**Background**

A school robotics team wants a vehicle to ride at competitions and open days: a four-wheel electric vehicle for one person standing up, steered and driven by hand from two grips. It will run indoors and on dry, smooth paving, among people and through ordinary doors. One will be built.

The team has a general workshop and mentors. Local firms can cut, form, machine, print, mould, cast, weld and coat, and catalogue parts come within days.

**Goals**

- Carry a standing rider of 100 kg, with room for two shoes of 320 × 115 mm side by side.
- Run at 1.5 to 2.0 m/s on the level.
- Turn right round within a 900 mm circle, on floors with a friction of up to 0.7.
- Climb ramps of 5 % and pass over sills 15 mm high.
- Make a controlled stop from full speed within 2 m, without tipping the rider.
- Give 30 minutes of mixed riding on a charge.

**Constraints**

- Length and width: 650 mm each at most.
- Standing surface: 170 mm above the ground at most. Grips: between 850 and 1,250 mm.
- Mass without rider: 45 kg at most, for a two-person lift.
- Each grip must bear 250 N along the direction of travel, 150 N sideways, and 8 N m of twist against its stop.
- Drive power can be cut from either hand's position.
- Batteries and motors must interchange with those of the team's robots:
  - battery: sealed lead-acid, 12 V, 18 Ah, 181 × 167 × 77 mm;
  - motor: brushed, 12 V, 63.5 mm across, 110 mm long, 8 mm shaft, 5,310 rpm free, 0.69 N m at 40 A and 0.97 N m at 55 A; each is fused at 40 A.

The designer's answer:

## Turning on the spot sets the drive

The hardest duty is turning round with the rider aboard. A steered front axle on a 358 mm wheelbase at 40° of lock turns about a point 358 / tan 40° = 427 mm off the centreline. Its outer front corner then sweeps a circle of about 1.65 m, and the limit is 0.9 m. So the wheels do not steer. Each side is driven on its own and the vehicle skids round, with its tyres inside about 770 mm.

Skidding costs torque. With 140 kg in all, each wheel carries 343 N. With a wheelbase of 358 and a track of 475, so 595 on the diagonal, the drive force at each wheel is 0.7 × 343 × 358 / 595 = 145 N. Two wheels of 101.5 mm radius need 29 N m a side.

One motor through 31.2 to 1 at an estimated 75 % gives 0.69 × 31.2 × 0.75 = 16 N m at 40 A. Two a side give 32 N m, and the turn takes about 36 A a motor. At 55 A, allowed for 2 s, they give 45 N m. The same ratio gives 5,310 / 31.2 = 170 rpm, or 1.8 m/s.

## Where the bulky things go

| Choice | Taken | Alternative | Why it loses |
|---|---|---|---|
| Steering | skid | steered axle | 1.65 m circle |
| Batteries | flat, 77 high | on end, 167 high | deck at 50 + 167 + 12 = 229 mm |
| Motors a side | two | one | 16 N m against 29 |
| Motor position | upright over the wheels' frame | lying across, inboard | 93 mm of room for 110 mm of motor |
| | | lying across, outboard | about 774 mm wide |
| Right-angle stage | worm and wheel | bevel pair | its axes meet, so the cross shaft blocks the upright shaft's lower bearing |

A plastic tray therefore hangs between two like drive modules. Batteries lie end to end in its middle, electronics beside them. The board lies on the tray's walls, its top 147 mm up.

## From motor to wheel

Two 15-tooth pinions drive one 65-tooth gear between them. Their side forces on the upright shaft oppose each other. The motors stand 80 mm apart, which leaves 16 mm between their end caps.

The upright shaft carries a seven-start worm, which drives a 24-tooth bronze wheel at 41.7 mm centres. At 55 A the shaft carries 2 × 0.97 × 65/15 = 8.4 N m, or 600 N at the worm's 14 mm pitch radius. The wheel's teeth are throated, so they bear along lines, and hardened steel runs on bronze. The worm's thrust goes into a foot block bolted through both plates.

A 10-tooth sprocket on the bronze wheel drives both 21-tooth wheel sprockets by one size 35 chain. With no losses counted, the pull is 2 × 0.97 × 14.86 / 0.0154 = 1.9 kN, against a breaking load of about 7.8 kN. An idler in a 10 mm slot wraps the chain round the small sprocket and takes up slack; a jack screw sets it.

Each wheel turns on two 15 × 28 × 7 bearings on a fixed M12 stud, held at both ends.

## Frame and handles

Each module is two 3 mm plates 73 mm apart, boxed by a bulkhead. The wheels stand outboard of the floor's bolts, so the rider's weight tips the modules' tops inward. The ribs' ends take that push, and a strap under the floor takes the pull. An M6 screw into each end of the far rib holds the modules when a handle is pulled outward. A pull of 150 N loads it with about 150 × 1,002 / 80 = 1.9 kN, or 6.7 MPa under its 20 × 14 mm barrel nut, about a quarter of HDPE's yield stress.

The handle stands on a 21.3 × 4.8 mm post through the crowns of two leaning arches. A push of 250 N acts about 650 mm above the upper crown: 163 N m / 862 mm³ = 189 MPa in S355. A sideways 150 N gives 97 N m. Gussets under the crown hand this to the arch's legs, 77 mm apart, as 1.26 kN of push and pull.

Each grip turns 30° either way against a centring spring. At its stop, 8 N m puts 8 / 0.018 = 444 N on a hardened dowel, about 410 MPa in bending, where such steel bears well over 1,000.

## Making one

No tooling pays at one vehicle. Most shapes are flat profiles, simple folds, bar lengths and turned parts.

| Pieces | Material | Process |
|---|---|---|
| Floor, ribs, rails, centre block | HDPE | milled or routed, drilled |
| Standing board | plywood | routed |
| Side and outer plates, bulkheads, arches, webs, gussets, pads | S355 | laser-cut, arches rolled; welded |
| Posts, handle tubes, floor angles | S355 | sawn, drilled |
| Motor shelves | S235 | laser-cut, folded, reamed |
| Pinions, spur gears, worms | 16MnCr5 | turned; hobbed, or chased for the worm; hardened |
| Worm wheels | phosphor bronze | turned, gaps milled |
| Shafts, drive sprockets | 42CrMo4 | turned, milled |
| Wheel sprockets | 7075-T6 | turned, milled |
| Foot blocks, barrel nuts, floor strap, collars, rheostat mounts | 6061-T6 | milled, sawn, turned |
| Plug brackets, pack stay | 6063-T6 | sawn from extrusions, drilled |
| Centring springs | spring steel | coiled |
| Grip sleeves | acetal | turned |
| Hub plates, bearing retainers, jack lugs | S235 | laser-cut or sawn |
| Idler sprockets | C45 | turned, milled |
| Spacers | 11SMnPb30 | turned |

HDPE also insulates the battery bays. Pieces that slide between the plates are made 0.1 mm short a side, the folded shelf 0.25. Bearings, chain, wheels, motors, speed controllers and connectors are bought.

## Power, stops and cables

Two batteries in parallel feed four 40 A fuses and four speed controllers. Each battery has its own 80 A fuse and plug, and slides in from its end of the tray. Either stop button opens the contactor and cuts the controller's supply. Motor wires climb between the arches' legs. Grip cables run down inside the posts.

## Building and servicing it

1. Weld each side frame, then drill, tap and paint it.
2. Slide in the shelf with its motors, then the upright shaft, then the bronze wheel on its cross shaft. Lap worm and wheel together.
3. Fit idler, wheels and chain.
4. Screw up the tray with its electronics.
5. Slide the modules under the floor's edges, bolt them, and draw up the tie screws.
6. Add handles, wiring, batteries and board.

The board lifts off by hand for charging, and the gear meshes are greased then, with a stop button latched.

## Check against the brief

- **100 kg rider:** to be tested. With 500 N at mid-span, a rib sees 46 N m. If only the 36.6 mm band between its two plug windows bent, that would be 46 N m / 3,570 mm³ = 13 MPa, about half of HDPE's yield stress. Floor and ribs will also sag and creep somewhat.
- **Shoes:** met; the board is 258 mm wide over a 320 mm length, and two shoes take 230.
- **Speed:** met, 1.8 m/s free, where 1.5 to 2.0 is asked; a drag of 7 % of the weight takes off about 4 %.
- **Turning:** the circle is met, about 770 mm of the 900 allowed. The torque is to be tested: 32 N m against 29, or 30.4 if the additions bring the vehicle to 45 kg, rests on the estimated 75 %, with 45 N m in reserve for 2 s.
- **Ramp:** met; 5 % needs 3.5 N m a side, and the motors give 32.
- **Sills:** clearance met; the lowest points, the strap's bolts, are 21.6 mm up, and a sill is 15. Lifting a front wheel over takes about 343 N × 53 mm = 18 N m a side, against 32. How the rider takes the jolt is to be tested.
- **Stopping:** missed once power is cut, as the vehicle then coasts an estimated 2.4 m, and some 8 m down a 5 % ramp. With power on, to be tested: a ramp of 0.1 g stops it in 1.7 m. With rider and vehicle's common centre of gravity some 860 mm up, tipping starts near 179 / 860 = 0.2 g.
- **30 minutes:** to be tested. 36 Ah nominal is 72 A over that time, and lead-acid gives well under that at such a rate.
- **Size:** met, 561 × 582 mm against 650 each way; at that width it passes ordinary doors.
- **Deck and grips:** met, 147 mm against 170, and 984 to 1,093 mm within 850 to 1,250.
- **Mass:** to be weighed. The pieces add up to about 40.2 kg, and brakes and covers must stay within the 4.8 kg left.
- **Grip loads:** to be tested. Post and stop dowel hold by the figures above; the welded crown, the handle's bolts, the tie screws' lasting tension in HDPE and the rubber grip's hold on its sleeve are unproven.
- **Power cut:** met, a button below each grip.
- **Team's batteries and motors:** met; the bays are 184 mm wide for 181, and the shelf takes the motor's own pilot and screws. Plug, fuse and pinion move over to the replacement; the plug's bracket is glued on afresh, and the motor's wires are spliced again.

Trade-offs I accept, save for two needs still missed, brakes and covers, and an overloaded idler. The model below doesn't have the remedies, and I won't release it for building until it does:

- There is no mechanical brake. After a power cut the vehicle coasts an estimated 2.4 m, so the need to stop within 2 m is missed. Each side needs a spring-applied brake that comes on when power is cut and stops the vehicle within 2 m without tipping the rider. Its torque, its room in the module, and how hard it stops a light rider have still to be worked out.
- Gears and chain run open, without guards or seals, and the bronze wheel's life in open grease is unknown until a long run under load shows its wear. Each module needs screwed-on covers that keep fingers, laces and trouser legs out of both; they have to come off for greasing. This need is missed too: the covers' shape round wheels, arches and cables, their fixings and their mass have still to be worked out.
- At 45 kg, turning on the spot can draw up to about 75 A through each plug, and a 55 A burst up to 110 A. An 80 A fuse doesn't keep a 50 A plug from overheating, so each plug and socket has contacts rated for 80 A on its 8 AWG leads; the burst must still be brief. The 75 A is close to 80 and assumes that the batteries share equally, so their sharing and the heat in plugs and fuses have to be measured before release. The housings keep the 50 A size, as the ribs' lower window is already within 4 mm of the floor.
- In a 55 A burst the idler's two bearings carry up to 3.3 kN, slightly over their static rating of about 1.5 kN each. This stays open: either the controller's burst limit comes down to about 50 A, or the idler gets bearings of a higher rating.

design.py (build123d, millimetres) builds the pieces and their assembly, and ends with product, the parts list, where each made piece names the folder of its shop programs. Its other words: bodies: what moves as one, the first standing still; joins: how the copies of a body hold; joints: a tree, each at 0 in the pose drawn; stops: copies that meet at the end of a range; couples: gears, screws, belts and cables; rolls: how it runs on the floor; springs: their two ends; cables: drawn only; order: each copy with the way it comes from, and how far; show: about six seconds of the product at work; along: threaded on before the wire is fixed; beside: lies by the product; carries: the load of its use; yearly: how many are made in a year; spec: the ratings, loads, sizes and flows of such a product; drives: what moves each axis; tools: tool points with their payload. Part 1 of 4:

FILE: design.py
"""A four-wheel, skid-steered stand-on vehicle. A plastic tray hangs between two like drive modules."""
from collections import namedtuple
from copy import deepcopy
from functools import cache
from math import acos, asin, atan, atan2, copysign, cos, degrees, dist, hypot, pi, radians, sin, sqrt, tan

from build123d import *


# ---- Running gear
WHEEL_R, TYRE_W, RIM_R, TREADS, TREAD_DEPTH = 101.5, 46, 70, 48, 1.6
WHEELBASE, MODULE_X = 358, 237.5
AXLE_Z, AXLE_D, AXLE_L, AXLE_NUT = WHEEL_R, 12, 110, 12  # a stud, so that it draws out away from the tray
AXLE_WASHER = (37, 3)                          # ISO 7093, added under the inboard nuts to spread a kerb's blow into the plate
WHEEL_X = -6                                   # from the module's middle; the chain lies on the other side
HUB_HALF, SPIGOT_D, SPIGOT_ENDS = 23, 33, (-25.5, 26.5)
HUB_BOLT_R, HUB_BOLTS, HUB_PLATE_R = 21.5, 3, 31
FIT, PRESS = 0.02, 0.012                       # play of a slip fit, taken off the shaft; grip of an N7 bearing seat
KEYS = {8: (2, 1.2, 1.0), 10: (3, 1.8, 1.4)}   # DIN 6885 by shaft: width, depth in shaft, depth in hub

# ---- Side frame
T, THIN = 3, 2                                 # flat bar, and the light sheet
GAP = 73
INSIDE, OUTSIDE = GAP / 2, GAP / 2 + T
REACH, SHELF_HALF = INSIDE - 0.1, INSIDE - 0.25  # turned and folded pieces stop short of the frame, to go in; their screws draw it up
PLATE_L, PLATE_BOTTOM, PLATE_TOP = 396, 49, 125
PLATE_TAPER, PLATE_WINDOWS = (90, 82), [(-122, 98, 56, 28), (100, 95, 100, 28)]  # the outer plates are lightened
BULKHEAD_Y, BULKHEAD_Z, CHAIN_WAY = 35, (52, 122), (19, 88, 108)                 # it boxes the side plates against a sideways pull on the handle
ANGLE, ANGLE_H, ANGLE_T, ANGLE_L = 25, 20, 3, 414
ARCH_W, ARCH_T, TALL_LEAN, TALL_TOP, LOW_LEAN, LOW_TOP = 38, 4, 14.5, 387, -21, 301
ARCH_R = INSIDE + ARCH_T
WEB_Z = (234, 255)
GUSSET_Z = 352                                 # under the tall crown, a gusset each side of the post hands a sideways pull to the legs
PAD_Y, PAD_T, PAD_BOTTOM = (-24, 38), 6, 58    # the module leans on the ribs' ends through a pad
TIE_Z, TIE_L, TIE_ACCESS = 116.5, 80, 11       # an M6 screw, put in from outboard, draws the pad to a barrel nut in the far rib
BARREL_X, BARREL_D, BARREL_L = 128, 20, 14
STRAP = (394, 20, 3)                           # under the floor, from one floor angle to the other
POST_Y, POST_D, POST_WALL, POST_BOTTOM, POST_TOP = 6, 21.3, 4.8, 289, 645  # half-inch pipe, schedule 160
POST_HOLE = 21.5
TUBE_D, TUBE_WALL, TUBE_BOTTOM = 25, 1.5, 391
TUBE_TOP = 1064
TUBE_BOLT_Z = (440, 620)
SHELF_Z, SHELF_L, SHELF_FLANGE, SHELF_SCREW_Y, SHELF_SCREW_Z = 162, 150, 27, 56, 179

# ---- Gearing, 31.2 to 1, so that it skids round with its rider within the motors' 40 A
Gear = namedtuple("Gear", "module teeth shift helix backlash")
PINION, SPUR = Gear(1, 15, 0.4, 0, 0.08), Gear(1, 65, -0.4, 0, 0.08)            # the pinion passes the motor's pilot hole
HELICAL_PINION, HELICAL_GEAR = Gear(2, 7, 0, 60, 0.2), Gear(2, 24, 0, 30, 0.2)  # backlash for a welded frame
PRESSURE_ANGLE = 20


def pitch_r(gear):
    return gear.module * gear.teeth / cos(radians(gear.helix)) / 2


def tip_r(gear):
    return pitch_r(gear) + gear.module * (1 + gear.shift)


MOTOR_D, MOTOR_L, MOTOR_CAP, MOTOR_PILOT, MOTOR_PCD, MOTOR_SHAFT = 63.5, 110, 7, 19, 50.8, 8  # 2.5 inch CIM
MOTOR_THREAD, TERMINAL_THREAD, UN_PITCH = 4.83, 3.5, 0.794  # 10-32 in the motor, 6-32 in the speed controller
MOTOR_Y = pitch_r(PINION) + pitch_r(SPUR)
MOTOR_LEADS = [(20, -4.5), (20, 4.5)]
CROSS_Y, CROSS_Z = -pitch_r(HELICAL_PINION) - pitch_r(HELICAL_GEAR), 98.5  # the gear clears the near motor's shaft
PINION_Z, PINION_FACE, PINION_HUB = 143, 12, (13, 8)       # underside of the teeth; hub across and long
SPUR_Z, SPUR_FACE, SPUR_HUB = 146, 8, (20, 9)
SPUR_HOLE_R, SPUR_HOLE_D, SPUR_HOLE_COUNT = 20, 12, 6
HELICAL_Z, HELICAL_PINION_FACE = 90, 20
HELICAL_FACE, HELICAL_R = 18, 30.5                         # the pinion is a worm, and the gear its throated wheel
ROOT_CLEAR, ROOT_SAG = 0.4, 0.2                            # under the worm's tip; toward the teeth's ends the root is hollow by that much more
HELICAL_TAIL, HELICAL_HUB = (34, -34), (50, 18)            # its two hubs, across and where they end
HELICAL_LIP, HELICAL_BORE = 24, 29
HELICAL_RECESS = (39, -5, 2)                               # it lightens the rim; across, from, to
FOOT_Z, FOOT_W, FOOT_H, RETAINER_X = 55, 38, 19, 19
FOOT_SCREW_Y, FOOT_SCREW_Z, FOOT_SCREW_L = 14.5, 69, 85    # from outboard, through both plates into the pad
UPRIGHT_D, UPRIGHT_THREAD, UPRIGHT_COLLAR, JOURNAL_D = 10, 8, 14, 8
UPRIGHT_Z = (FOOT_Z - 13, FOOT_Z + 1, SPUR_Z + SPUR_FACE, 157, 163)                                 # foot, thread's end, collar, journal, top
UPRIGHT_KEYS, KEY_L = (HELICAL_Z + HELICAL_PINION_FACE / 2, SPUR_Z + (SPUR_FACE - SPUR_HUB[1]) / 2), 14
# The cross shaft stands still, screwed to both plates. The helical gear turns on it on a 6001 and a 6202, which take its thrust one way each.
TAIL_BEARING, CROSS_BEARING, TAIL_X, CROSS_X, CROSS_COLLAR = (12, 28, 8), (15, 35, 11), -32, 5, (19, 4)
END_SCREW, END_TAP, WASHER_T = (8, 16), (14, 18), 1.6      # in both ends of the cross and idler shafts; thread and hole deep
FLANGE_T, FLANGE_SCREW_R, FLANGE_SCREWS = 2.5, 21.25, 5    # the drive sprocket is screwed to the gear's hub
WHEEL_BEARING, FOOT_BEARING, IDLER_BEARING, TOP_BEARING = (15, 28, 7), (10, 26, 8), (12, 24, 6), (8, 16, 5)
SPACER_D, SPACER_SPIGOT, HUB_SPACER_D = 21, 12, 19

# ---- ANSI 35 chain
PITCH, BUSH_D, LINK_INSIDE, LINK_T, LINK_H, PIN_D, PIN_L = 9.525, 5.08, 4.78, 1.25, 8.6, 3.6, 12
TOOTH_W, SEAT_R, SPROCKET_FACE = 4.3, 2.65, 30
CHAIN_X = SPROCKET_FACE - TOOTH_W / 2
WHEEL_TEETH, WHEEL_SPROCKET_HUB = 21, 53
DRIVE_TEETH, DRIVE_HUB, IDLER_TEETH, IDLER_HUB, IDLER_LIP = 10, 20, 13, 29, 2
IDLER_Z, IDLER_SLOT, LINKS, IDLER_HEAD = 63.5, (-71, -61), 104, 16               # its shaft is screwed through a slot in each plate
LUG, LUG_Y = 10, -83                                                             # a jack screw in a lug sets and backs the idler's bolt

# ---- Tray; heights are above the floor's top
DECK, FLOOR_W, FLOOR_L, FLOOR_T = 50, 387, 406, 12
WALL_H, RIB_T, RAIL_T, BAY, RAIL_END, RAIL_NOSE = 85, 16, 13, 184, 239, 28
RIB_L = 2 * (MODULE_X - OUTSIDE - PAD_T)
RIB_Y, RIB_FACE, RAIL_X = RIB_T, 1.5 * RIB_T, (BAY + RAIL_T) / 2
RIB_STEP = (-134, 63)
BLOCK_L, BLOCK_Z, BLOCK_SCREW_X, BLOCK_SCREW_Z = 108, 42, 40, 49
FLOOR_BOLTS = [(x, y) for x in (-184.5, 184.5) for y in (-148, 0, 148)]
RIB_SCREW_X, RAIL_SCREW_Y = (-178, -110, 110, 178), (70, 180)
FLOOR_WINDOW, FLOOR_WINDOW_Y = (120, 96), 135                  # under each battery
BOARD_W, BOARD_L, BOARD_T, BOARD_CORNER = 350, 400, 12, (60, 170)  # it lies wholly within the ends of rails and ribs, so that a foot can't tip it
BOARD_PIN_X, BOARD_PIN, PIN_HOLE = 52, (4, 26), (5.3, 18, 8)   # four pointed pins go into countersunk holes of the ribs
KEEPER_PIN, KEEPER_AT, BUFFER_AT = (8, 28), (14, 74.5), (55, 150)  # four pins go into the pockets of the batteries' lids, and four buffers hold them down
BOARD_AT = (0, -600, 0)

# ---- Electrics
BATTERY, BATTERY_Y, TERMINAL_X, WELL = (181, 167, 77), 67, 68, 18
CUBE_FUSE, FUSE_EYE, LUG_T = (10, 22, 18), 8.4, 1.5  # on each plus terminal, under the tape; the nut's insulating spigot fills the eye
BATTERY_Z = BATTERY[2] / 2
PLUG, PLUG_LAP, PLUG_HOLES, PLUG_RISE = (36.6, 48, 16), 15, (8, 27), 26.5  # SB50 housing; it stands off the battery's middle
HIGH_Z, LOW_Z, WINDOW = BATTERY_Z + PLUG_RISE, BATTERY_Z - PLUG_RISE, (62, 16.4)
LOW_WINDOW, PLUG_HOLE = (48, 16.4), 3.7  # the low socket has one screw, so its window guides it
WINDOW_LEAD_IN, PLUG_FLOAT = 2.5, 1      # a chamfer leads each plug into its window, and it floats on a sleeve round its screw
PLUG_MOUTH, PLUG_ROOM, LEAD_Y = (9, 10, 8), 12, -10  # the wire entries: off the middle, across, deep; room behind them for the leads to turn
SOCKET_BACK = 2 * PLUG[1] - PLUG_LAP + PLUG_ROOM - BATTERY_Y
BRACKET_L, BRACKET_LEG = 76, 25
VICTOR, FAN, FAN_X, FAN_Z = (57, 70, 12), 40, 4, 35
VICTORS = [(145.5, -144, 0), (145.5, -73.5, 0), (-146.5, 153, 180), (-146.5, 82.5, 180)]
VICTOR_MOUNTS, VICTOR_POSTS, VICTOR_POST_Y = [(24, -31), (-23, 31)], (4, 15), 25.5
FUSE_AT, FUSE_BASE, FUSE_X, FUSE_MOUNTS = (-153, -85), (72, 112, 7), (-24, -8, 8, 24), [(0, -45), (0, 45)]
CONTROLLER_AT, CONTROLLER, CONTROLLER_MOUNTS = (153, 84), (74, 108, 7), [(-25, -44), (25, 44)]
DIAL_AT, DIAL_BOX, LID_H = (140, 58), (42, 28, 24), 22
PACK_AT, CELL_D, CELLS, PACK_H, PACK_SUNK = (149, 166), 14, 6, 50, 6
PACK_STAY, STAY_SCREW_X = (60, 20, 30), 18                                    # an angle behind the pack, to which a hook-and-loop pad holds it
NEGATIVE_AT, NEGATIVE, NEGATIVE_ENTRY = (98, 71), (40, 20, 18), (13, 6, -3)
CONTACTOR_AT, CONTACTOR, CONTACTOR_POST = (68, 35.5), (46, 22, 26), (11, 28)  # behind the far rib
COIL_FUSE, COIL_FUSE_AT, SENSORS_AT = (14, 4, 8), (146, 5, 100), [(137, 0, 57), (137, 0, 74)]  # between the ribs; left side's sensor, then right side's
SENSOR_EAR = (6.5, 2)  # where its screw stands
HARNESS_AT, HARNESS_JOINT, SPLICE_L = (143, 0, 124), (28, 13, 10), 28

# ---- Twist grip
COLLAR_Z, COLLAR_D, COLLAR_H, CUP_D, CUP_Z = 930, 60, 52, 50, 28
COLLAR_SCREW_Z, COLLAR_SCREW_TURNS, POINT_SEAT, BUTTON_Z, BUTTON_D = 8, (30, 150), 4, 14, 12
SLEEVE_Z = COLLAR_Z + CUP_Z
SKIRT_D, SKIRT_BORE, SKIRT_H, DRUM_D, DRUM_Z, GROOVE_D, GROOVE_Z = 40, 34, 12, 49, (13, 26), 43, (16, 20.5)
SLEEVE_D, SLEEVE_H, SLEEVE_BORE, SLEEVE_DEPTH, SLEEVE_SCREW_Z = 31, 132, 25.3, 118, 124
WIRE_D, COIL_R, COILS, COIL_PITCH, LEG_L, PRELOAD, TWIST = 2, 14.5, 3.5, 2.3, 18, 24, 30
DOWEL, DOWEL_SUNK, STOP_R = (4, 20), 8.5, 18
DOWELS = [(COIL_R, side * (COIL_R + WIRE_D / 2 + DOWEL[0] / 2)) for side in (-1, 1)] + [(-STOP_R, 0)]
LEG_WINDOW, STOP_WINDOW = 2 * COIL_R + WIRE_D, 2 * STOP_R * sin(radians(TWIST)) + DOWEL[0]
POT_BUSH, POT_SHAFT, POT_FLANGE, POT_WALL, POT_CUP = 9.5, 6.35, 2, 2.5, (21.2, 18, 14)

UP, DOWN = (Align.CENTER, Align.CENTER, Align.MIN), (Align.CENTER, Align.CENTER, Align.MAX)
X, Y, Z, NX, NY, NZ = (1, 0, 0), (0, 1, 0), (0, 0, 1), (-1, 0, 0), (0, -1, 0), (0, 0, -1)
SIDES = (-1, 1)
THREAD_PITCH = {3: 0.5, 4: 0.7, 5: 0.8, 6: 1, 8: 1.25, 12: 1.75}
HEXAGONS = {3: (5.5, 2, 2.4), 5: (8, 3.5, 4.7), 6: (10, 4, 5.2), 8: (13, 5.3, 6.8), 12: (18, 7.5, 10.8)}  # across flats, head, nut
LOCK_NUTS = {3: 4, 6: 7, 8: 9.2}  # height with the nylon ring

# A hole drilled in a jig. tap: the length of its thread; sink: across its countersink; blind holes end in the drill's point.
Drilled = namedtuple("Drilled", "at along d depth blind tap sink ream pitch", defaults=(False, 0, 0, False, 0))


# ---- Features that many pieces share

def polar(r, angle, centre=(0, 0)):
    return centre[0] + r * cos(radians(angle)), centre[1] + r * sin(radians(angle))


def turned(profile, plane=Plane.XZ, mode=Mode.ADD):
    """Revolves (radius, height) corners about the plane's upright axis."""
    with BuildSketch(plane) as section:
        with BuildLine():
            Polyline(*profile, close=True)
        make_face()
    revolve(section.sketch, Axis(plane.origin, plane.y_dir), mode=mode)


def block(x, y, z, mode=Mode.ADD):
    """A box between two values on each axis."""
    with Locations((min(x), min(y), min(z))):
        Box(*(abs(b - a) for a, b in (x, y, z)), align=Align.MIN, mode=mode)


def rod(at, along, d, length, mode=Mode.ADD):
    with Locations(Plane(at, z_dir=along)):
        Cylinder(d / 2, length, align=UP, mode=mode)


def slab(w, l, corner, z0, z1, at=(0, 0), mode=Mode.ADD):
    with BuildSketch(Plane.XY.offset(z0)) as outline:
        with Locations(at):
            RectangleRounded(w, l, corner)
    extrude(outline.sketch, z1 - z0, mode=mode)


def drill(holes):
    for h in holes:
        r = (h.d - (h.pitch or THREAD_PITCH[h.d]) if h.tap else h.d) / 2
        mouth = [(h.sink / 2, 0), (r, h.sink / 2 - r)] if h.sink else [(h.d / 2, 0), (h.d / 2, h.tap), (r, h.tap)] if 0 < h.tap < h.depth else [(h.d / 2, 0)]
        end = h.d / 2 if h.tap >= h.depth else r
        frame = Plane(h.at, z_dir=h.along)
        section = Plane(h.at, x_dir=frame.x_dir, z_dir=-frame.y_dir)
        turned([(0, 0), *mouth, (end, h.depth), (0, h.depth + h.blind * r / tan(radians(59)))], section, Mode.SUBTRACT)


def hub_keyway(bore, z0, z1):
    w, _, depth = KEYS[bore]
    block((0, bore / 2 + depth), (-w / 2, w / 2), (z0, z1), Mode.SUBTRACT)


def shaft_keyway(d, z, length):
    w, depth, _ = KEYS[d]
    with BuildSketch(Plane.YZ.offset(d / 2 - depth)) as slot:
        with Locations((0, z)):
            SlotOverall(length, w, rotation=90)
    extrude(slot.sketch, d, mode=Mode.SUBTRACT)


def spacer_profile(bore, d, length, c=0.3):
    """A ring with its edges broken."""
    a, b = bore / 2, d / 2
    return [(a + c, 0), (b - c, 0), (b, c), (b, length - c), (b - c, length), (a + c, length), (a, length - c), (a, c)]


# ---- Tray

def under(points, d, depth):
    """Pilot holes up into a wall's lower edge."""
    return [Drilled((*p, 0), Z, d, depth, True) for p in points]


RIB_WAYS = [(-167, 49, 17, 13), (-143, 49, 17, 13)]  # cable ways through the ribs: x, height, length, width
FAR_RIB_WAYS = RIB_WAYS + [(-112, 50, 12, 12), (-68, LOW_Z + 1, 32, 12), (76, 35, 56, 20), (113, 32, 12, 12), (148, 15.5, 12, 12), (181, 50, 12, 12)]
NEAR_RIB_WAYS = RIB_WAYS + [(-148, LOW_Z + 1, 32, 12), (65, 49, 24, 20), (110, 59, 22, 22), (113, 32, 12, 12), (130, 40, 14, 14), (166, 40, 22, 14)]
SOCKET_WINDOWS = [(0, HIGH_Z, *WINDOW), (0, LOW_Z, *LOW_WINDOW)]
SOCKET_SCREW_Y = [y - SOCKET_BACK for y in PLUG_HOLES]
ROOF = WALL_H - HIGH_Z - WINDOW[1] / 2
BARRELS = [(s * BARREL_X, TIE_Z - DECK) for s in SIDES]


def roof_screw(y):
    return [Drilled((0, y, WALL_H), NZ, PLUG_HOLE, ROOF + 1, sink=7), Drilled((0, y, HIGH_Z), NZ, 2.5, 20.5, True)]


RIB_POCKET = Drilled((168, -13, 76), (*polar(1, 18), 0), 9.5, 30)  # a slanted pocket in the near rib's right end
RIB_HOLES = under([(x, 0) for x in RIB_SCREW_X], 3.5, 24) + [Drilled((s * BOARD_PIN_X, 0, WALL_H), NZ, *PIN_HOLE[:2], True, sink=PIN_HOLE[2]) for s in SIDES]
FAR_RIB_HOLES = RIB_HOLES + [Drilled((0, -SOCKET_SCREW_Y[0] - RIB_Y, z), Z, d, depth, z > 0) for z, d, depth in ((0, PLUG_HOLE, LOW_Z), (LOW_Z, 2.5, 23))] + [
    Drilled((s * RIB_L / 2, 0, TIE_Z - DECK), (-s, 0, 0), 6.5, TIE_L - PAD_T + 2, True) for s in SIDES] + [
    Drilled((s * BLOCK_SCREW_X, -RIB_T / 2, BLOCK_SCREW_Z), Y, 2.8, RIB_T) for s in SIDES] + [
    Drilled((x + SENSOR_EAR[0], -RIB_T / 2, z - DECK), Y, 2.2, 10, True) for x, _, z in SENSORS_AT]
NEAR_RIB_HOLES = RIB_HOLES + roof_screw(SOCKET_SCREW_Y[0] + RIB_Y) + [Drilled((NEGATIVE_AT[0], -RIB_T / 2, NEGATIVE_AT[1]), Y, 3, RIB_T), RIB_POCKET] + [
    Drilled((s * BLOCK_SCREW_X, -RIB_T / 2, BLOCK_SCREW_Z), Y, 4.2, RIB_T, sink=8) for s in SIDES]
BLOCK_HOLES = roof_screw(SOCKET_SCREW_Y[1]) + [Drilled((s * BLOCK_SCREW_X, -RIB_T / 2, BLOCK_SCREW_Z), Y, 4.2, RIB_T) for s in SIDES]
RAIL_HOLES = under([(0, y) for y in RAIL_SCREW_Y], 3.5, 26)
RAIL_WAYS = [(42, 22, 18, 18)]
RAIL_STEP = (RIB_FACE + NEGATIVE[1] + 1, NEGATIVE_AT[1] - NEGATIVE[2] / 2 - 1)
STEP_R = 5.5


def stepped(corners, notch):
    """An outline whose inside corner at notch keeps the router's radius."""
    with BuildSketch() as outline:
        with BuildLine():
            Polyline(*corners, close=True)
        make_face()
        if notch:
            fillet(outline.vertices().sort_by_distance((*notch, 0))[0], STEP_R)
    return outline.sketch


def wall_outline(corners, ways, notch=None):
    with BuildSketch() as outline:
        add(stepped(corners, notch))
        for u, z, length, width in ways:
            with Locations((u, z)):
                if length > width:
                    SlotOverall(length, width, mode=Mode.SUBTRACT)
                else:
                    Circle(width / 2, mode=Mode.SUBTRACT)
    return outline.sketch


def far_rib_outline():
    return wall_outline([(-RIB_L / 2, 0), (RIB_L / 2, 0), (RIB_L / 2, WALL_H), (-RIB_L / 2, WALL_H)], SOCKET_WINDOWS + FAR_RIB_WAYS)


def near_rib_outline():
    corners = [(-RIB_L / 2, 0), (RIB_L / 2, 0), (RIB_L / 2, WALL_H), (RIB_STEP[0], WALL_H), RIB_STEP, (-RIB_L / 2, RIB_STEP[1])]
    return wall_outline(corners, SOCKET_WINDOWS + NEAR_RIB_WAYS, RIB_STEP)


def centre_block_outline():
    return wall_outline([(-BLOCK_L / 2, BLOCK_Z), (BLOCK_L / 2, BLOCK_Z), (BLOCK_L / 2, WALL_H), (-BLOCK_L / 2, WALL_H)], SOCKET_WINDOWS[:1])


def rail_outline(ways=(), step=None):
    """The nose is cut back to the floor's edge."""
    root = [(step[0], WALL_H), step, (RIB_FACE, step[1])] if step else [(RIB_FACE, WALL_H)]
    return wall_outline([(RIB_FACE, 0), (FLOOR_L / 2, 0), (RAIL_END, WALL_H - RAIL_NOSE), (RAIL_END, WALL_H), *root], ways, step)


def wall(outline, plane, thickness, holes):
    with BuildPart() as part:
        with BuildSketch(plane):
            add(outline)
        extrude(amount=thickness / 2, both=True)
        drill(holes)
    return part.part


def rib(outline, holes, side, window, pockets=()):
    """A battery's plug comes into that window from that side, which has the pockets too."""
    _, z, length, width = window
    with BuildPart() as part:
        add(wall(outline, Plane.XZ, RIB_T, holes))
        with BuildSketch(Plane((0, side * RIB_T / 2, z), x_dir=X, z_dir=(0, -side, 0))) as mouth:
            SlotOverall(length + 2 * WINDOW_LEAD_IN, width + 2 * WINDOW_LEAD_IN)
        extrude(mouth.sketch, WINDOW_LEAD_IN, taper=45, mode=Mode.SUBTRACT)
        for u, v in pockets:
            rod((u, side * RIB_T / 2, v), (0, -side, 0), BARREL_D + 0.2, BARREL_L, Mode.SUBTRACT)
    return part.part


def make_far_rib():
    return rib(far_rib_outline(), FAR_RIB_HOLES, 1, SOCKET_WINDOWS[0], BARRELS)


def make_near_rib():
    return rib(near_rib_outline(), NEAR_RIB_HOLES, -1, SOCKET_WINDOWS[1])


def make_centre_block():
    return wall(centre_block_outline(), Plane.XZ, RIB_T, BLOCK_HOLES)


def make_rail():
    return wall(rail_outline(), Plane.YZ, RAIL_T, RAIL_HOLES)


def make_feed_rail():
    return wall(rail_outline(ways=RAIL_WAYS), Plane.YZ, RAIL_T, RAIL_HOLES)


def make_notched_rail():
    return wall(rail_outline(step=RAIL_STEP), Plane.YZ, RAIL_T, RAIL_HOLES)


def moved(points, x, y, turn=0):
    return [polar(hypot(*p), degrees(atan2(p[1], p[0])) + turn, (x, y)) for p in points]


WALL_SCREWS = [(x, s * RIB_Y) for s in SIDES for x in RIB_SCREW_X] + [(a * RAIL_X, s * y) for s in SIDES for a in SIDES for y in RAIL_SCREW_Y]
CONTACTOR_MOUNTS = [(s * 16, 0) for s in SIDES]
UNIT_SCREWS = moved(FUSE_MOUNTS, *FUSE_AT) + moved(CONTROLLER_MOUNTS, *CONTROLLER_AT) + moved(CONTACTOR_MOUNTS, *CONTACTOR_AT)
VICTOR_SCREWS = [p for at in VICTORS for p in moved(VICTOR_MOUNTS, *at)]
FOAM, FOAM_GAP, PACK_POCKET = (50, 3, 24), 2, (CELLS * CELL_D + 0.4, CELL_D + 0.4)  # the pad is squeezed by a third
STAY_AT, STAY_HOLES = (PACK_AT[0], PACK_AT[1] + CELL_D / 2 + FOAM_GAP), [Drilled((s * STAY_SCREW_X, 12, THIN), NZ, 3.8, THIN) for s in SIDES]
STAY_SCREWS = moved([h.at[:2] for h in STAY_HOLES], *STAY_AT)
FLOOR_SINKS = [(WALL_SCREWS, 5.2, 10), ([(0, -SOCKET_SCREW_Y[0])], PLUG_HOLE, 7), (UNIT_SCREWS, 4.5, 9)]  # from below: places, hole, countersink
FLOOR_HOLES = [(FLOOR_BOLTS, 6.6), (VICTOR_SCREWS + STAY_SCREWS, 2.6)]


def floor_outline():
    with BuildSketch() as outline:
        Rectangle(FLOOR_W, FLOOR_L)
        with GridLocations(0, 2 * FLOOR_WINDOW_Y, 1, 2):
            RectangleRounded(*FLOOR_WINDOW, 12, mode=Mode.SUBTRACT)
    return outline.sketch


def make_floor():
    with BuildPart() as floor:
        extrude(floor_outline(), -FLOOR_T)
        drill([Drilled((*p, -FLOOR_T), Z, d, FLOOR_T, sink=sink) for points, d, sink in FLOOR_SINKS for p in points])
        drill([Drilled((*p, 0), NZ, d, FLOOR_T) for points, d in FLOOR_HOLES for p in points])
        with BuildSketch():  # seat of the controller's pack
            with Locations(PACK_AT):
                SlotOverall(*PACK_POCKET)
        extrude(amount=-PACK_SUNK, mode=Mode.SUBTRACT)
    return floor.part


def make_pack_stay():
    """Its upright leg stands at y = 0."""
    length, foot, height = PACK_STAY
    with BuildPart() as stay:
        with BuildSketch(Plane.YZ):
            Polygon((0, 0), (foot, 0), (foot, THIN), (THIN, THIN), (THIN, height), (0, height), align=None)
        extrude(amount=length / 2, both=True)
        drill(STAY_HOLES)
    return stay.part


STRAP_BOLTS = [(x, y) for x, y in FLOOR_BOLTS if y == 0]
STRAP_HOLES = [Drilled((*p, STRAP[2] / 2), NZ, 6.2, STRAP[2]) for p in STRAP_BOLTS]


def make_floor_strap():
    with BuildPart() as strap:
        Box(*STRAP)
        drill(STRAP_HOLES)
    return strap.part


BARREL_HOLES, BARREL_SLOT = [Drilled((BARREL_D / 2, 0, -RIB_T / 2), NX, 6, BARREL_D, tap=BARREL_D)], (2, 1.5)


def make_barrel_nut():
    """The slot in its top, at z = 0, lies along its thread."""
    with BuildPart() as nut:
        Cylinder(BARREL_D / 2, BARREL_L, align=DOWN)
        Box(BARREL_D, *BARREL_SLOT, align=DOWN, mode=Mode.SUBTRACT)
        drill(BARREL_HOLES)
    return nut.part


BOARD_PINS, KEEPER_PINS, BUFFERS = ([(a * x, b * y) for a in SIDES for b in SIDES] for x, y in ((BOARD_PIN_X, RIB_Y), KEEPER_AT, BUFFER_AT))
BOARD_HOLES = [(BOARD_PINS, BOARD_PIN[0] + 0.1), (KEEPER_PINS, KEEPER_PIN[0] + 0.1)]


def board_outline():
    w, l, (across, along) = BOARD_W / 2, BOARD_L / 2, BOARD_CORNER
    half = [(w, along - l), (w, l - along), (w - across, l), (across - w, l)]
    with BuildSketch() as outline:
        Polygon(*half, *[(-x, -y) for x, y in half], align=None)
        fillet(outline.vertices(), 30)
    return outline.sketch


def make_standing_board():
    with BuildPart() as board:
        extrude(board_outline(), BOARD_T)
        drill([Drilled((*p, 0), Z, d, BOARD_T) for points, d in BOARD_HOLES for p in points])
    return board.part


# ---- Side frame

FOOT_SCREWS = [(s * FOOT_SCREW_Y, FOOT_SCREW_Z) for s in SIDES]
PLATE_SEAT = [Drilled((CROSS_Y, CROSS_Z - AXLE_Z, T), NZ, END_SCREW[0] + 0.1, T)]


def plate_outline(outer):
    """The origin lies midway between the axles."""
    end, top, bottom = PLATE_L / 2, PLATE_TOP - AXLE_Z, PLATE_BOTTOM - AXLE_Z
    half = [(PLATE_TAPER[0], bottom), (end, PLATE_TAPER[1] - AXLE_Z), (end, top)] if outer else [(end, bottom), (end, top)]
    with BuildSketch() as outline:
        Polygon(*half, *[(-y, z) for y, z in half[::-1]], align=None)
        fillet(outline.vertices(), 2)
        with GridLocations(WHEELBASE, 0, 2, 1):
            Circle(AXLE_D / 2 + 0.2, mode=Mode.SUBTRACT)
        with Locations([(y, z - AXLE_Z) for y, z in FOOT_SCREWS]):
            Circle(2.65, mode=Mode.SUBTRACT)
        with Locations((sum(IDLER_SLOT) / 2, IDLER_Z - AXLE_Z)):
            SlotCenterToCenter(IDLER_SLOT[1] - IDLER_SLOT[0], END_SCREW[0] + 0.4, mode=Mode.SUBTRACT)
        with Locations((RIB_Y, TIE_Z - AXLE_Z)):  # the tie screw's head passes both plates
            Circle(TIE_ACCESS / 2, mode=Mode.SUBTRACT)
        for y, z, length, width in PLATE_WINDOWS * outer:
            with Locations((y, z - AXLE_Z)):
                SlotOverall(length, width, mode=Mode.SUBTRACT)
    return outline.sketch


def plate(outer):
    with BuildPart() as part:
        extrude(plate_outline(outer), T)
        drill(PLATE_SEAT)
    return part.part


def make_side_plate():
    return plate(False)


def make_outer_plate():
    return plate(True)


def bulkhead_outline():
    """Heights are above the ground; the chain's lower run passes the notch."""
    x, low, high = CHAIN_WAY
    with BuildSketch() as outline:
        with Locations((0, sum(BULKHEAD_Z) / 2)):
            Rectangle(GAP, BULKHEAD_Z[1] - BULKHEAD_Z[0])
        with Locations((x, low)):
            RectangleRounded(GAP, high - low, 4, align=Align.MIN, mode=Mode.SUBTRACT)
    return outline.sketch


def make_bulkhead():
    with BuildPart() as bulkhead:
        extrude(bulkhead_outline(), THIN)
    return bulkhead.part


PAD_HOLES = [Drilled((y, z - AXLE_Z, PAD_T), NZ, 5, PAD_T, tap=PAD_T) for y, z in FOOT_SCREWS] + [Drilled((RIB_Y, TIE_Z - AXLE_Z, PAD_T), NZ, 6.5, PAD_T)]


def rib_pad_outline():
    with BuildSketch() as outline:
        with Locations((PAD_Y[0], PAD_BOTTOM - AXLE_Z)):
            RectangleRounded(PAD_Y[1] - PAD_Y[0], PLATE_TOP - PAD_BOTTOM, 3, align=Align.MIN)
    return outline.sketch


def make_rib_pad():
    with BuildPart() as pad:
        extrude(rib_pad_outline(), PAD_T)
        drill(PAD_HOLES)
    return pad.part


LUG_HOLES = [Drilled((0, 0, 0), Z, 5, LUG, tap=LUG)]


def make_jack_lug():
    with BuildPart() as lug:
        Box(LUG, LUG, LUG, align=UP)
        drill(LUG_HOLES)
    return lug.part


ANGLE_HOLES = [Drilled((MODULE_X - OUTSIDE - x, y, 0), Z, 6.6, ANGLE_T) for x, y in FLOOR_BOLTS if x > 0]


def make_floor_angle():
    with BuildPart() as angle:
        with BuildSketch(Plane.XZ):
            Polygon((0, 0), (ANGLE, 0), (ANGLE, ANGLE_T), (ANGLE_T, ANGLE_T), (ANGLE_T, ANGLE_H), (0, ANGLE_H), align=None)
        extrude(amount=ANGLE_L / 2, both=True)
        drill(ANGLE_HOLES)
    return angle.part


def arch_place(lean, top):
    """An arch's origin is the centre of its crown."""
    return Pos(0, POST_Y, top) * Rot(-lean, 0, 0) * Pos(0, 0, -ARCH_R)


def arch_leg(lean, top):
    """The length of a leg along its middle, down to the side plate."""
    return (top - PLATE_TOP) / cos(radians(lean)) - ARCH_R


def arch_holes(lean, top):
    back = arch_place(lean, top).inverse()
    screw_y = -SHELF_SCREW_Y if lean > 0 else SHELF_SCREW_Y
    own = lambda *p: tuple((back * Pos(*p)).position)
    plumb = (0, sin(radians(lean)), -cos(radians(lean)))
    return [Drilled(own(0, POST_Y, top + 6), plumb, POST_HOLE, 20)] + [
        Drilled(own(s * ARCH_R, screw_y, SHELF_SCREW_Z), (-s, 0, 0), 4.5, ARCH_T, sink=9) for s in SIDES]


def arch(lean, top):
    leg, slant = arch_leg(lean, top), ARCH_W / 2 * tan(radians(lean))
    with BuildPart() as part:
        with BuildSketch(Plane.XZ):
            for r, mode in ((ARCH_R, Mode.ADD), (INSIDE, Mode.SUBTRACT)):
                with Locations((0, -leg)):
                    SlotCenterToCenter(2 * leg, 2 * r, rotation=90, mode=mode)
        extrude(amount=ARCH_W / 2, both=True)
        split(bisect_by=Plane((0, 0, -leg), z_dir=(0, -slant, ARCH_W / 2)), keep=Keep.TOP)  # feet level with the plate's edge
        drill(arch_holes(lean, top))
    return part.part


def make_tall_arch():
    return arch(TALL_LEAN, TALL_TOP)


def make_low_arch():
    return arch(LOW_LEAN, LOW_TOP)


def arch_web_outline():
    """It fills the vee between the legs; heights are above its lower edge."""
    edge = lambda lean, top, z: (POST_Y - (top - z) * tan(radians(lean)) + copysign(ARCH_W / 2, lean) / cos(radians(lean)), z - WEB_Z[0])
    with BuildSketch() as outline:
        Polygon(*[edge(LOW_LEAN, LOW_TOP, z) for z in WEB_Z], *[edge(TALL_LEAN, TALL_TOP, z) for z in WEB_Z[::-1]], align=None)
    return outline.sketch


def make_arch_web():
    with BuildPart() as web:
        extrude(arch_web_outline(), ARCH_T)
    return web.part


def arch_gusset_outline():
    """From the post to the inside of the leaning crown; the origin is on the post's axis, level with its lower edge."""
    lean, post = radians(TALL_LEAN), POST_D / 2
    centre, rise = TALL_TOP - GUSSET_Z - ARCH_R / cos(lean) - T / 2 * tan(lean), INSIDE / cos(lean)
    low, high = asin(-centre / rise), acos(post / INSIDE)
    crown = [(INSIDE * cos(a), centre + rise * sin(a)) for a in (low + (high - low) * k / 4 for k in range(5))]
    with BuildSketch() as outline:
        with BuildLine():
            ThreePointArc(*crown[:3])
            ThreePointArc(*crown[2:])
            Polyline(crown[-1], (post, 0), crown[0])
        make_face()
    return outline.sketch


def make_arch_gusset():
    with BuildPart() as gusset:
        extrude(arch_gusset_outline(), T / 2, both=True)
    return gusset.part


POST_HOLES = [Drilled((POST_D / 2, 0, z - POST_BOTTOM), NX, 5, POST_WALL + 1, tap=POST_WALL + 1) for z in TUBE_BOLT_Z]
# The holes for the stop button's leads and the collar's screws are in both walls, so that on either post the button faces the rider
TUBE_HOLES = [Drilled((TUBE_D / 2, 0, z - TUBE_BOTTOM), NX, 5.5, 4) for z in TUBE_BOLT_Z] + [
    Drilled((0, s * TUBE_D / 2, COLLAR_Z + BUTTON_Z - TUBE_BOTTOM), (0, -s, 0), 10, 6) for s in SIDES] + [
    Drilled((*polar(s * TUBE_D / 2, a), COLLAR_Z + COLLAR_SCREW_Z - TUBE_BOTTOM), (*polar(-s, a), 0), POINT_SEAT, 4) for a in COLLAR_SCREW_TURNS for s in SIDES]


def pipe(d, thickness, length, holes):
    with BuildPart() as part:
        with BuildSketch():
            Circle(d / 2)
            Circle(d / 2 - thickness, mode=Mode.SUBTRACT)
        extrude(amount=length)
        drill(holes)
    return part.part


def make_post():
    return pipe(POST_D, POST_WALL, POST_TOP - POST_BOTTOM, POST_HOLES)


def make_post_grommet():
    """In the post's foot, where the grip's cables leave it"""
    bore = POST_D / 2 - POST_WALL + 0.15
    with BuildPart() as grommet:
        turned([(5.5, -2), (8, -2), (8, 0), (bore, 0), (bore, 6), (4.25, 6), (4.25, -0.8)])
    return grommet.part


def make_handle_tube():
    return pipe(TUBE_D, TUBE_WALL, TUBE_TOP - TUBE_BOTTOM, TUBE_HOLES)


CLINCH_HOLE = 5.4
MOTOR_SCREWS = [(a * MOTOR_PCD / 2, s * MOTOR_Y) for s in SIDES for a in SIDES]
SHELF_HOLES = [Drilled((0, 0, 0), NZ, TOP_BEARING[1] - PRESS, T, ream=True)] + [
    Drilled((0, s * MOTOR_Y, 0), NZ, MOTOR_PILOT + 0.05, T, ream=True) for s in SIDES] + [
    Drilled((*p, 0), NZ, 5.3, T) for p in MOTOR_SCREWS] + [
    Drilled((a * SHELF_HALF, s * SHELF_SCREW_Y, SHELF_SCREW_Z - SHELF_Z), (-a, 0, 0), CLINCH_HOLE, T) for s in SIDES for a in SIDES]


def make_motor_shelf():
    """A bent channel whose floor lies under the origin; the inside radius is one thickness."""
    with BuildPart() as shelf:
        with BuildSketch(Plane.XZ):
            for inset, mode in ((0, Mode.ADD), (T, Mode.SUBTRACT)):
                with Locations((0, inset - T)):
                    RectangleRounded(2 * (SHELF_HALF - inset), GAP, 2 * T - inset, align=(Align.CENTER, Align.MIN), mode=mode)
            with Locations((0, SHELF_FLANGE)):
                Rectangle(GAP, GAP, align=(Align.CENTER, Align.MIN), mode=Mode.SUBTRACT)
        extrude(amount=SHELF_L / 2, both=True)
        drill(SHELF_HOLES)
    return shelf.part


# ---- Gears and shafts

def base_r(gear):
    return pitch_r(gear) * cos(atan(tan(radians(PRESSURE_ANGLE)) / cos(radians(gear.helix))))


def half_tooth(gear, at):
    """Half the angle that a tooth takes up at that radius, in the transverse plane."""
    r, involute = pitch_r(gear), lambda a: tan(a) - a
    alpha = acos(base_r(gear) / r)
    half = pi / (2 * gear.teeth) + (2 * gear.shift * gear.module * tan(alpha) - gear.backlash / cos(radians(gear.helix))) / (2 * r)
    return degrees(half + involute(alpha) - involute(acos(base_r(gear) / at)))


def gear_face(gear):
    """Involute teeth in the transverse plane, the first on +x."""
    base, tip = base_r(gear), tip_r(gear)
    root = tip - 2.25 * gear.module
    start = max(base, root)
    flank = [(q, half_tooth(gear, q)) for q in (start + (tip - start) * f for f in (0, 0.1, 0.3, 0.6, 1))]
    step, edges = 360 / gear.teeth, []
    for a in (k * step for k in range(gear.teeth)):
        rise, fall = ([Vector(polar(q, a + s * w)) for q, w in flank] for s in SIDES)
        foot = [polar(root, a + w) for w in (-flank[0][1], flank[0][1], step / 2, step - flank[0][1])]
        edges += [Edge.make_spline(rise), Edge.make_three_point_arc(rise[-1], polar(tip, a), fall[-1]), Edge.make_spline(fall[::-1]), Edge.make_three_point_arc(*foot[1:])]
        if root < base:
            edges += [Edge.make_line(foot[0], rise[0]), Edge.make_line(fall[0], foot[1])]
    return Face(Wire(edges))


def twist(gear, length):
    return degrees(length * tan(radians(gear.helix)) / pitch_r(gear))


def gear_blank(gear, bore, face, hub=None):
    """Teeth from z = 0 to face, hub below."""
    a, tip, c = bore / 2, tip_r(gear), 0.3
    low = -hub[1] if hub else 0
    shoulder = [(hub[0] / 2 - c, low), (hub[0] / 2, low + c), (hub[0] / 2, 0)] if hub else []
    return [(a + c, low), *shoulder, (tip, 0), (tip, face), (a + c, face), (a, face - c), (a, low + c)]


def hub_corner(gear, hub):
    """The radius between hub and web, where the teeth's roots leave room for one."""
    return 1 if hub and hub[0] / 2 + 1 < tip_r(gear) - 2.25 * gear.module else 0


def add_teeth(spec, low, face):
    if spec.helix:
        add(Solid.extrude_linear_with_rotation(Pos(0, 0, low) * gear_face(spec), (0, 0, low), (0, 0, face), twist(spec, face)))
    else:
        extrude(Pos(0, 0, low) * gear_face(spec), face, dir=Z)


def gear(spec, bore, face, hub=None, holes=()):
    low = -hub[1] if hub else 0
    with BuildPart() as part:
        add_teeth(spec, 0, face)
        if hub:
            turned([(0, 0), (0, low), *gear_blank(spec, bore, face, hub)[1:4]])
        if hub_corner(spec, hub):
            fillet([e for e in part.edges().filter_by(GeomType.CIRCLE).filter_by_position(Axis.Z, 0, 0) if abs(e.radius - hub[0] / 2) < 0.01], hub_corner(spec, hub))
        turned([(0, low), (bore / 2 + 0.3, low), (bore / 2, low + 0.3), (bore / 2, face - 0.3), (bore / 2 + 0.3, face), (0, face)], mode=Mode.SUBTRACT)
        hub_keyway(bore, low, face)
        drill(holes)
    return part.part


PINION_HOLES = [Drilled((-PINION_HUB[0] / 2, 0, -PINION_HUB[1] / 2), X, 3, 3.5, tap=3.5)]
SPUR_HOLES = [Drilled((*polar(SPUR_HOLE_R, 360 * k / SPUR_HOLE_COUNT), SPUR_FACE), NZ, SPUR_HOLE_D, SPUR_FACE) for k in range(SPUR_HOLE_COUNT)]


def make_motor_pinion():
    return gear(PINION, MOTOR_SHAFT, PINION_FACE, PINION_HUB, PINION_HOLES)


def make_spur_gear():
    return gear(SPUR, UPRIGHT_D, SPUR_FACE, SPUR_HUB, SPUR_HOLES)


def make_helical_pinion():
    return gear(HELICAL_PINION, UPRIGHT_D, HELICAL_PINION_FACE)


FLANGE_PLACES = [polar(FLANGE_SCREW_R, 360 * k / FLANGE_SCREWS) for k in range(FLANGE_SCREWS)]
HELICAL_HOLES = [Drilled((*p, HELICAL_HUB[1]), NZ, 3, 9, True, tap=7) for p in FLANGE_PLACES]
HELICAL_SEATS = [(TAIL_BEARING[1] - PRESS, TAIL_X, TAIL_X + TAIL_BEARING[2]), (CROSS_BEARING[1] - PRESS, CROSS_X, HELICAL_HUB[1])]  # across, from, to
THROAT_R = -CROSS_Y - tip_r(HELICAL_GEAR)
THROAT_HALF = sqrt(THROAT_R ** 2 - (CROSS_Y + HELICAL_R) ** 2)
HELICAL_TOOTH = twist(HELICAL_GEAR, HELICAL_FACE / 2)  # the first tooth's turn, at mid-face
HELICAL_GAPS = [HELICAL_TOOTH + 360 * (k - 0.5) / HELICAL_GEAR.teeth for k in range(HELICAL_GEAR.teeth)]
GENERATOR = HELICAL_PINION._replace(backlash=-HELICAL_GEAR.backlash)  # the worm, thickened by the backlash and raised by the root clearance
GENERATOR_R = tip_r(GENERATOR) + ROOT_CLEAR


def gap_root(z):
    return -CROSS_Y - sqrt(GENERATOR_R ** 2 - z ** 2)


def root_sag(z):
    return ROOT_SAG * sin(pi * z / HELICAL_FACE) ** 2

def gap_flank(r, z, side):
    """The angle out to which the worm's thread sweeps the wheel's gap on +x, at that radius and height. In each such plane the worm rolls on the wheel like a rack."""
    rolling, top, reach = pitch_r(HELICAL_GEAR), min(r, -CROSS_Y - sqrt(max(base_r(GENERATOR) ** 2 - z ** 2, 0)) - 0.01), []
    for k in range(41):
        x = top + (gap_root(z) - top) * (k / 40) ** 2
        y = sqrt(max(r * r - x * x, 0))
        thread_turn = side * degrees(atan2(z, -CROSS_Y - x)) + half_tooth(GENERATOR, hypot(z, -CROSS_Y - x))
        reach.append(thread_turn / twist(GENERATOR, rolling) + abs(asin(y / r) - y / rolling))
    return side * degrees(max(reach))


def gap_section(z):
    root, top, steps = gap_root(z), HELICAL_R + 0.2, [k / 8 for k in range(9)]
    fall, rise = ([Vector(*polar(r, gap_flank(r, z, s)), z) for r in (root + (top - root) * f * f for f in steps)] for s in SIDES)
    middle = sum(gap_flank(root, z, s) for s in SIDES) / 2
    return Face(Wire([Edge.make_three_point_arc(fall[0], (*polar(root - root_sag(z), middle), z), rise[0]), Edge.make_spline(rise, parameters=steps),
                      Edge.make_three_point_arc(rise[-1], (*polar(top + 1, middle), z), fall[-1]), Edge.make_spline(fall[::-1], parameters=steps)]))


def helical_outside():
    """Both hubs and the rim, before its throat is sunk; the teeth are centred on z = 0."""
    (tail, low), (hub, high), half, r = HELICAL_TAIL, HELICAL_HUB, HELICAL_FACE / 2, HELICAL_R
    return [(tail / 2 - 0.3, low), (tail / 2, low + 0.3), (tail / 2, -half), (r, -half), (r, half), (hub / 2, half), (hub / 2, high - 0.3), (hub / 2 - 0.3, high)]


def helical_inside():
    """Both bearings go in from the sprocket's end; the small one passes the large one's seat, down to a lip."""
    (small, a, b), (large, c, top) = ((d / 2, z0, z1) for d, z0, z1 in HELICAL_SEATS)
    return [(large + 0.4, top), (large, top - 0.4), (large, c), (HELICAL_BORE / 2, c), (HELICAL_BORE / 2, b + 1), (small, b), (small, a), (HELICAL_LIP / 2, a), (HELICAL_LIP / 2, HELICAL_TAIL[1])]


def make_helical_gear():
    """A worm wheel: its teeth wrap the pinion, and bear on it along lines."""
    d, low, high = HELICAL_RECESS
    with BuildPart() as gap:
        loft([gap_section((HELICAL_FACE + 1) * (k / 12 - 0.5)) for k in range(13)])
    with BuildPart() as part:
        turned(helical_outside() + helical_inside())
        rod((0, 0, low), Z, d, high - low, Mode.SUBTRACT)
        Torus(-CROSS_Y, THROAT_R, mode=Mode.SUBTRACT)
        add([gap.part.rotate(Axis.Z, turn) for turn in HELICAL_GAPS], mode=Mode.SUBTRACT, clean=False)
        drill(HELICAL_HOLES)
    return part.part


def upright_profile():
    foot, seat, collar, journal, top = (z - UPRIGHT_Z[0] for z in UPRIGHT_Z)
    m, r, big, j = UPRIGHT_THREAD / 2, (UPRIGHT_D - FIT) / 2, UPRIGHT_COLLAR / 2, (JOURNAL_D - FIT) / 2
    return [(0, foot), (m - 0.8, foot), (m, foot + 0.8), (m, seat), (r - 0.3, seat), (r, seat + 0.3), (r, collar), (big, collar),
            (big, journal - 0.3), (big - 0.3, journal), (j, journal), (j, top - 0.5), (j - 0.5, top), (0, top)]


UPRIGHT_RELIEF = (6.2, UPRIGHT_Z[1] - UPRIGHT_Z[0] - 2.5, UPRIGHT_Z[1] - UPRIGHT_Z[0])  # thread relief: across, from, to


def make_upright_shaft():
    with BuildPart() as shaft:
        turned(upright_profile())
        d, z0, z1 = UPRIGHT_RELIEF
        turned([(d / 2, z0), (UPRIGHT_D, z0), (UPRIGHT_D, z1), (d / 2, z1)], mode=Mode.SUBTRACT)
        for z in UPRIGHT_KEYS:
            shaft_keyway(UPRIGHT_D, z - UPRIGHT_Z[0], KEY_L)
    return shaft.part


def cross_profile():
    small, large, collar, shoulder = (TAIL_BEARING[0] - FIT) / 2, (CROSS_BEARING[0] - FIT) / 2, CROSS_COLLAR[0] / 2, TAIL_X + TAIL_BEARING[2]
    return [(0, -REACH), (small - 0.3, -REACH), (small, 0.3 - REACH), (small, shoulder), (large, shoulder), (large, CROSS_X - CROSS_COLLAR[1]),
            (collar, CROSS_X - CROSS_COLLAR[1]), (collar, CROSS_X), (large, CROSS_X), (large, REACH - 0.5), (large - 0.5, REACH), (0, REACH)]


def idler_shaft_profile():
    """A headed pin, 0.3 shorter than what it carries, so that its screw clamps the inner rings."""
    r, head, shoulder, end = (IDLER_BEARING[0] - FIT) / 2, IDLER_HEAD / 2, CHAIN_X + IDLER_BEARING[2], 0.3 - REACH
    return [(0, end), (r - 0.5, end), (r, end + 0.5), (r, shoulder), (head, shoulder), (head, REACH - 0.5), (head - 0.5, REACH), (0, REACH)]


def end_holes(profile):
    return [Drilled((0, 0, z), way, END_SCREW[0], END_TAP[1], True, tap=END_TAP[0]) for (_, z), way in ((profile[0], Z), (profile[-1], NZ))]


def dead_shaft(profile):
    with BuildPart() as shaft:
        turned(profile)
        drill(end_holes(profile))
    return shaft.part


def make_cross_shaft():
    return dead_shaft(cross_profile())


def make_idler_shaft():
    return dead_shaft(idler_shaft_profile())


FOOT_CLEAR = 21
FOOT_END_HOLES = [Drilled((a * REACH, y, z - FOOT_Z), (-a, 0, 0), 5.2, REACH) for a in SIDES for y, z in FOOT_SCREWS]
RETAINER_SCREWS, RETAINER_TAP = [(s * RETAINER_X, 0) for s in SIDES], 11
RETAINER_HOLES = [Drilled((*p, 0), Z, 4, FOOT_H, tap=RETAINER_TAP) for p in RETAINER_SCREWS]


def make_foot_block():
    with BuildPart() as foot:
        Box(2 * REACH, FOOT_W, FOOT_H, align=UP)
        seat, deep = FOOT_BEARING[1] / 2, FOOT_BEARING[2]
        turned([(0, 0), (seat + 0.4, 0), (seat, 0.4), (seat, deep), (FOOT_CLEAR / 2, deep), (FOOT_CLEAR / 2, FOOT_H), (0, FOOT_H)], mode=Mode.SUBTRACT)
        drill(FOOT_END_HOLES + RETAINER_HOLES)
    return foot.part


def retainer_outline():
    with BuildSketch() as outline:
        RectangleRounded(2 * RETAINER_X + 14, FOOT_W - 6, 6)
        Circle(FOOT_CLEAR / 2, mode=Mode.SUBTRACT)
        with Locations(RETAINER_SCREWS):
            Circle(2.25, mode=Mode.SUBTRACT)
    return outline.sketch


def make_bearing_retainer():
    with BuildPart() as retainer:
        extrude(retainer_outline(), THIN)
    return retainer.part


IDLER_X = CHAIN_X - IDLER_BEARING[2]
SHORT_SPACER, LONG_SPACER = REACH + WHEEL_X + SPIGOT_ENDS[0], REACH - WHEEL_X - SPIGOT_ENDS[1]
SPACERS = {  # bore, outside, length
    "hub": (WHEEL_BEARING[0] + 0.2, HUB_SPACER_D, SPIGOT_ENDS[1] - SPIGOT_ENDS[0] - 2 * WHEEL_BEARING[2]),
    "idler": (IDLER_BEARING[0] + 0.2, IDLER_HEAD, IDLER_X + REACH),
    "gear": (UPRIGHT_D + 0.2, UPRIGHT_COLLAR, HELICAL_Z - FOOT_Z - FOOT_BEARING[2]),
}


def end_spacer_profile(length):
    """Its back bears on a side plate. Its spigot goes through the bearing and carries the hub spacer, so that a wheel is handled as one."""
    a, r, spigot, end = AXLE_D / 2 + 0.1, SPACER_D / 2, (WHEEL_BEARING[0] - FIT) / 2, length + SPACER_SPIGOT
    return [(a + 0.5, 0), (r - 1, 0), (r, 1), (r, length - 1), (r - 1, length), (spigot, length), (spigot, end - 0.5), (spigot - 0.5, end), (a + 0.3, end), (a, end - 0.3), (a, 0.5)]


def spacer(profile):
    with BuildPart() as part:
        turned(profile)
    return part.part


def make_short_spacer():
    return spacer(end_spacer_profile(SHORT_SPACER))


def make_long_spacer():
    return spacer(end_spacer_profile(LONG_SPACER))


def make_hub_spacer():
    return spacer(spacer_profile(*SPACERS["hub"]))


def make_idler_spacer():
    return spacer(spacer_profile(*SPACERS["idler"]))


def make_gear_spacer():
    return spacer(spacer_profile(*SPACERS["gear"]))


# ---- Chain drive

def chain_r(teeth):
    return PITCH / 2 / sin(pi / teeth)


def sprocket_tip(teeth):
    return round(PITCH * (0.3 + 0.5 / tan(pi / teeth)), 1)


def tooth_gap(teeth):
    """The gap on +x, as tip, seat's end, seat's bottom: a seat for the bush, and flanks struck from the next bushes."""
    r, tip, step, flank = chain_r(teeth), sprocket_tip(teeth), 360 / teeth, PITCH - SEAT_R
    beside = step - degrees(acos((r * r + tip * tip - flank * flank) / (2 * r * tip)))
    return polar(tip, beside), polar(SEAT_R, 90 + step / 2, (r, 0)), (r - SEAT_R, 0)


def sprocket_profile(teeth, bore, hub, z0, z1):
    """The tooth ring is centred on z = 0, and thins to its tips."""
    a, h, tip, w = bore / 2, hub / 2, sprocket_tip(teeth), TOOTH_W / 2
    above = [(h, w), (h, z1 - 0.3), (h - 0.3, z1)] if z1 > w + 0.1 else []
    return [(a + 0.3, z0), (h - 0.3, z0), (h, z0 + 0.3), (h, -w), (tip - 2.5, -w), (tip, 0.6 - w), (tip, w - 0.6), (tip - 2.5, w), *above, (a + 0.3, z1), (a, z1 - 0.3), (a, z0 + 0.3)]


def cut_teeth(teeth):
    tip, seat, bottom = tooth_gap(teeth)
    flip = lambda p: (p[0], -p[1])
    with BuildSketch() as gap:
        with BuildLine():
            ThreePointArc(seat, bottom, flip(seat))
            RadiusArc(tip, seat, PITCH - SEAT_R)
            RadiusArc(flip(seat), flip(tip), PITCH - SEAT_R)
            Polyline(tip, (tip[0] + 3, tip[1]), (tip[0] + 3, -tip[1]), flip(tip))
        make_face()
    with BuildSketch() as gaps:
        with PolarLocations(0, teeth):
            add(gap.sketch)
    extrude(gaps.sketch, TOOTH_W / 2, both=True, mode=Mode.SUBTRACT)


HUB_BOLT_PLACES = [polar(HUB_BOLT_R, 360 * k / HUB_BOLTS) for k in range(HUB_BOLTS)]
WHEEL_SPROCKET = (WHEEL_TEETH, SPIGOT_D + 0.1, WHEEL_SPROCKET_HUB, WHEEL_X + HUB_HALF - CHAIN_X, TOOTH_W / 2)
FLANGE_Z = HELICAL_HUB[1] + FLANGE_T - CHAIN_X
DRIVE_SPROCKET = (DRIVE_TEETH, CROSS_BEARING[0] + 0.6, DRIVE_HUB, FLANGE_Z, TOOTH_W / 2)
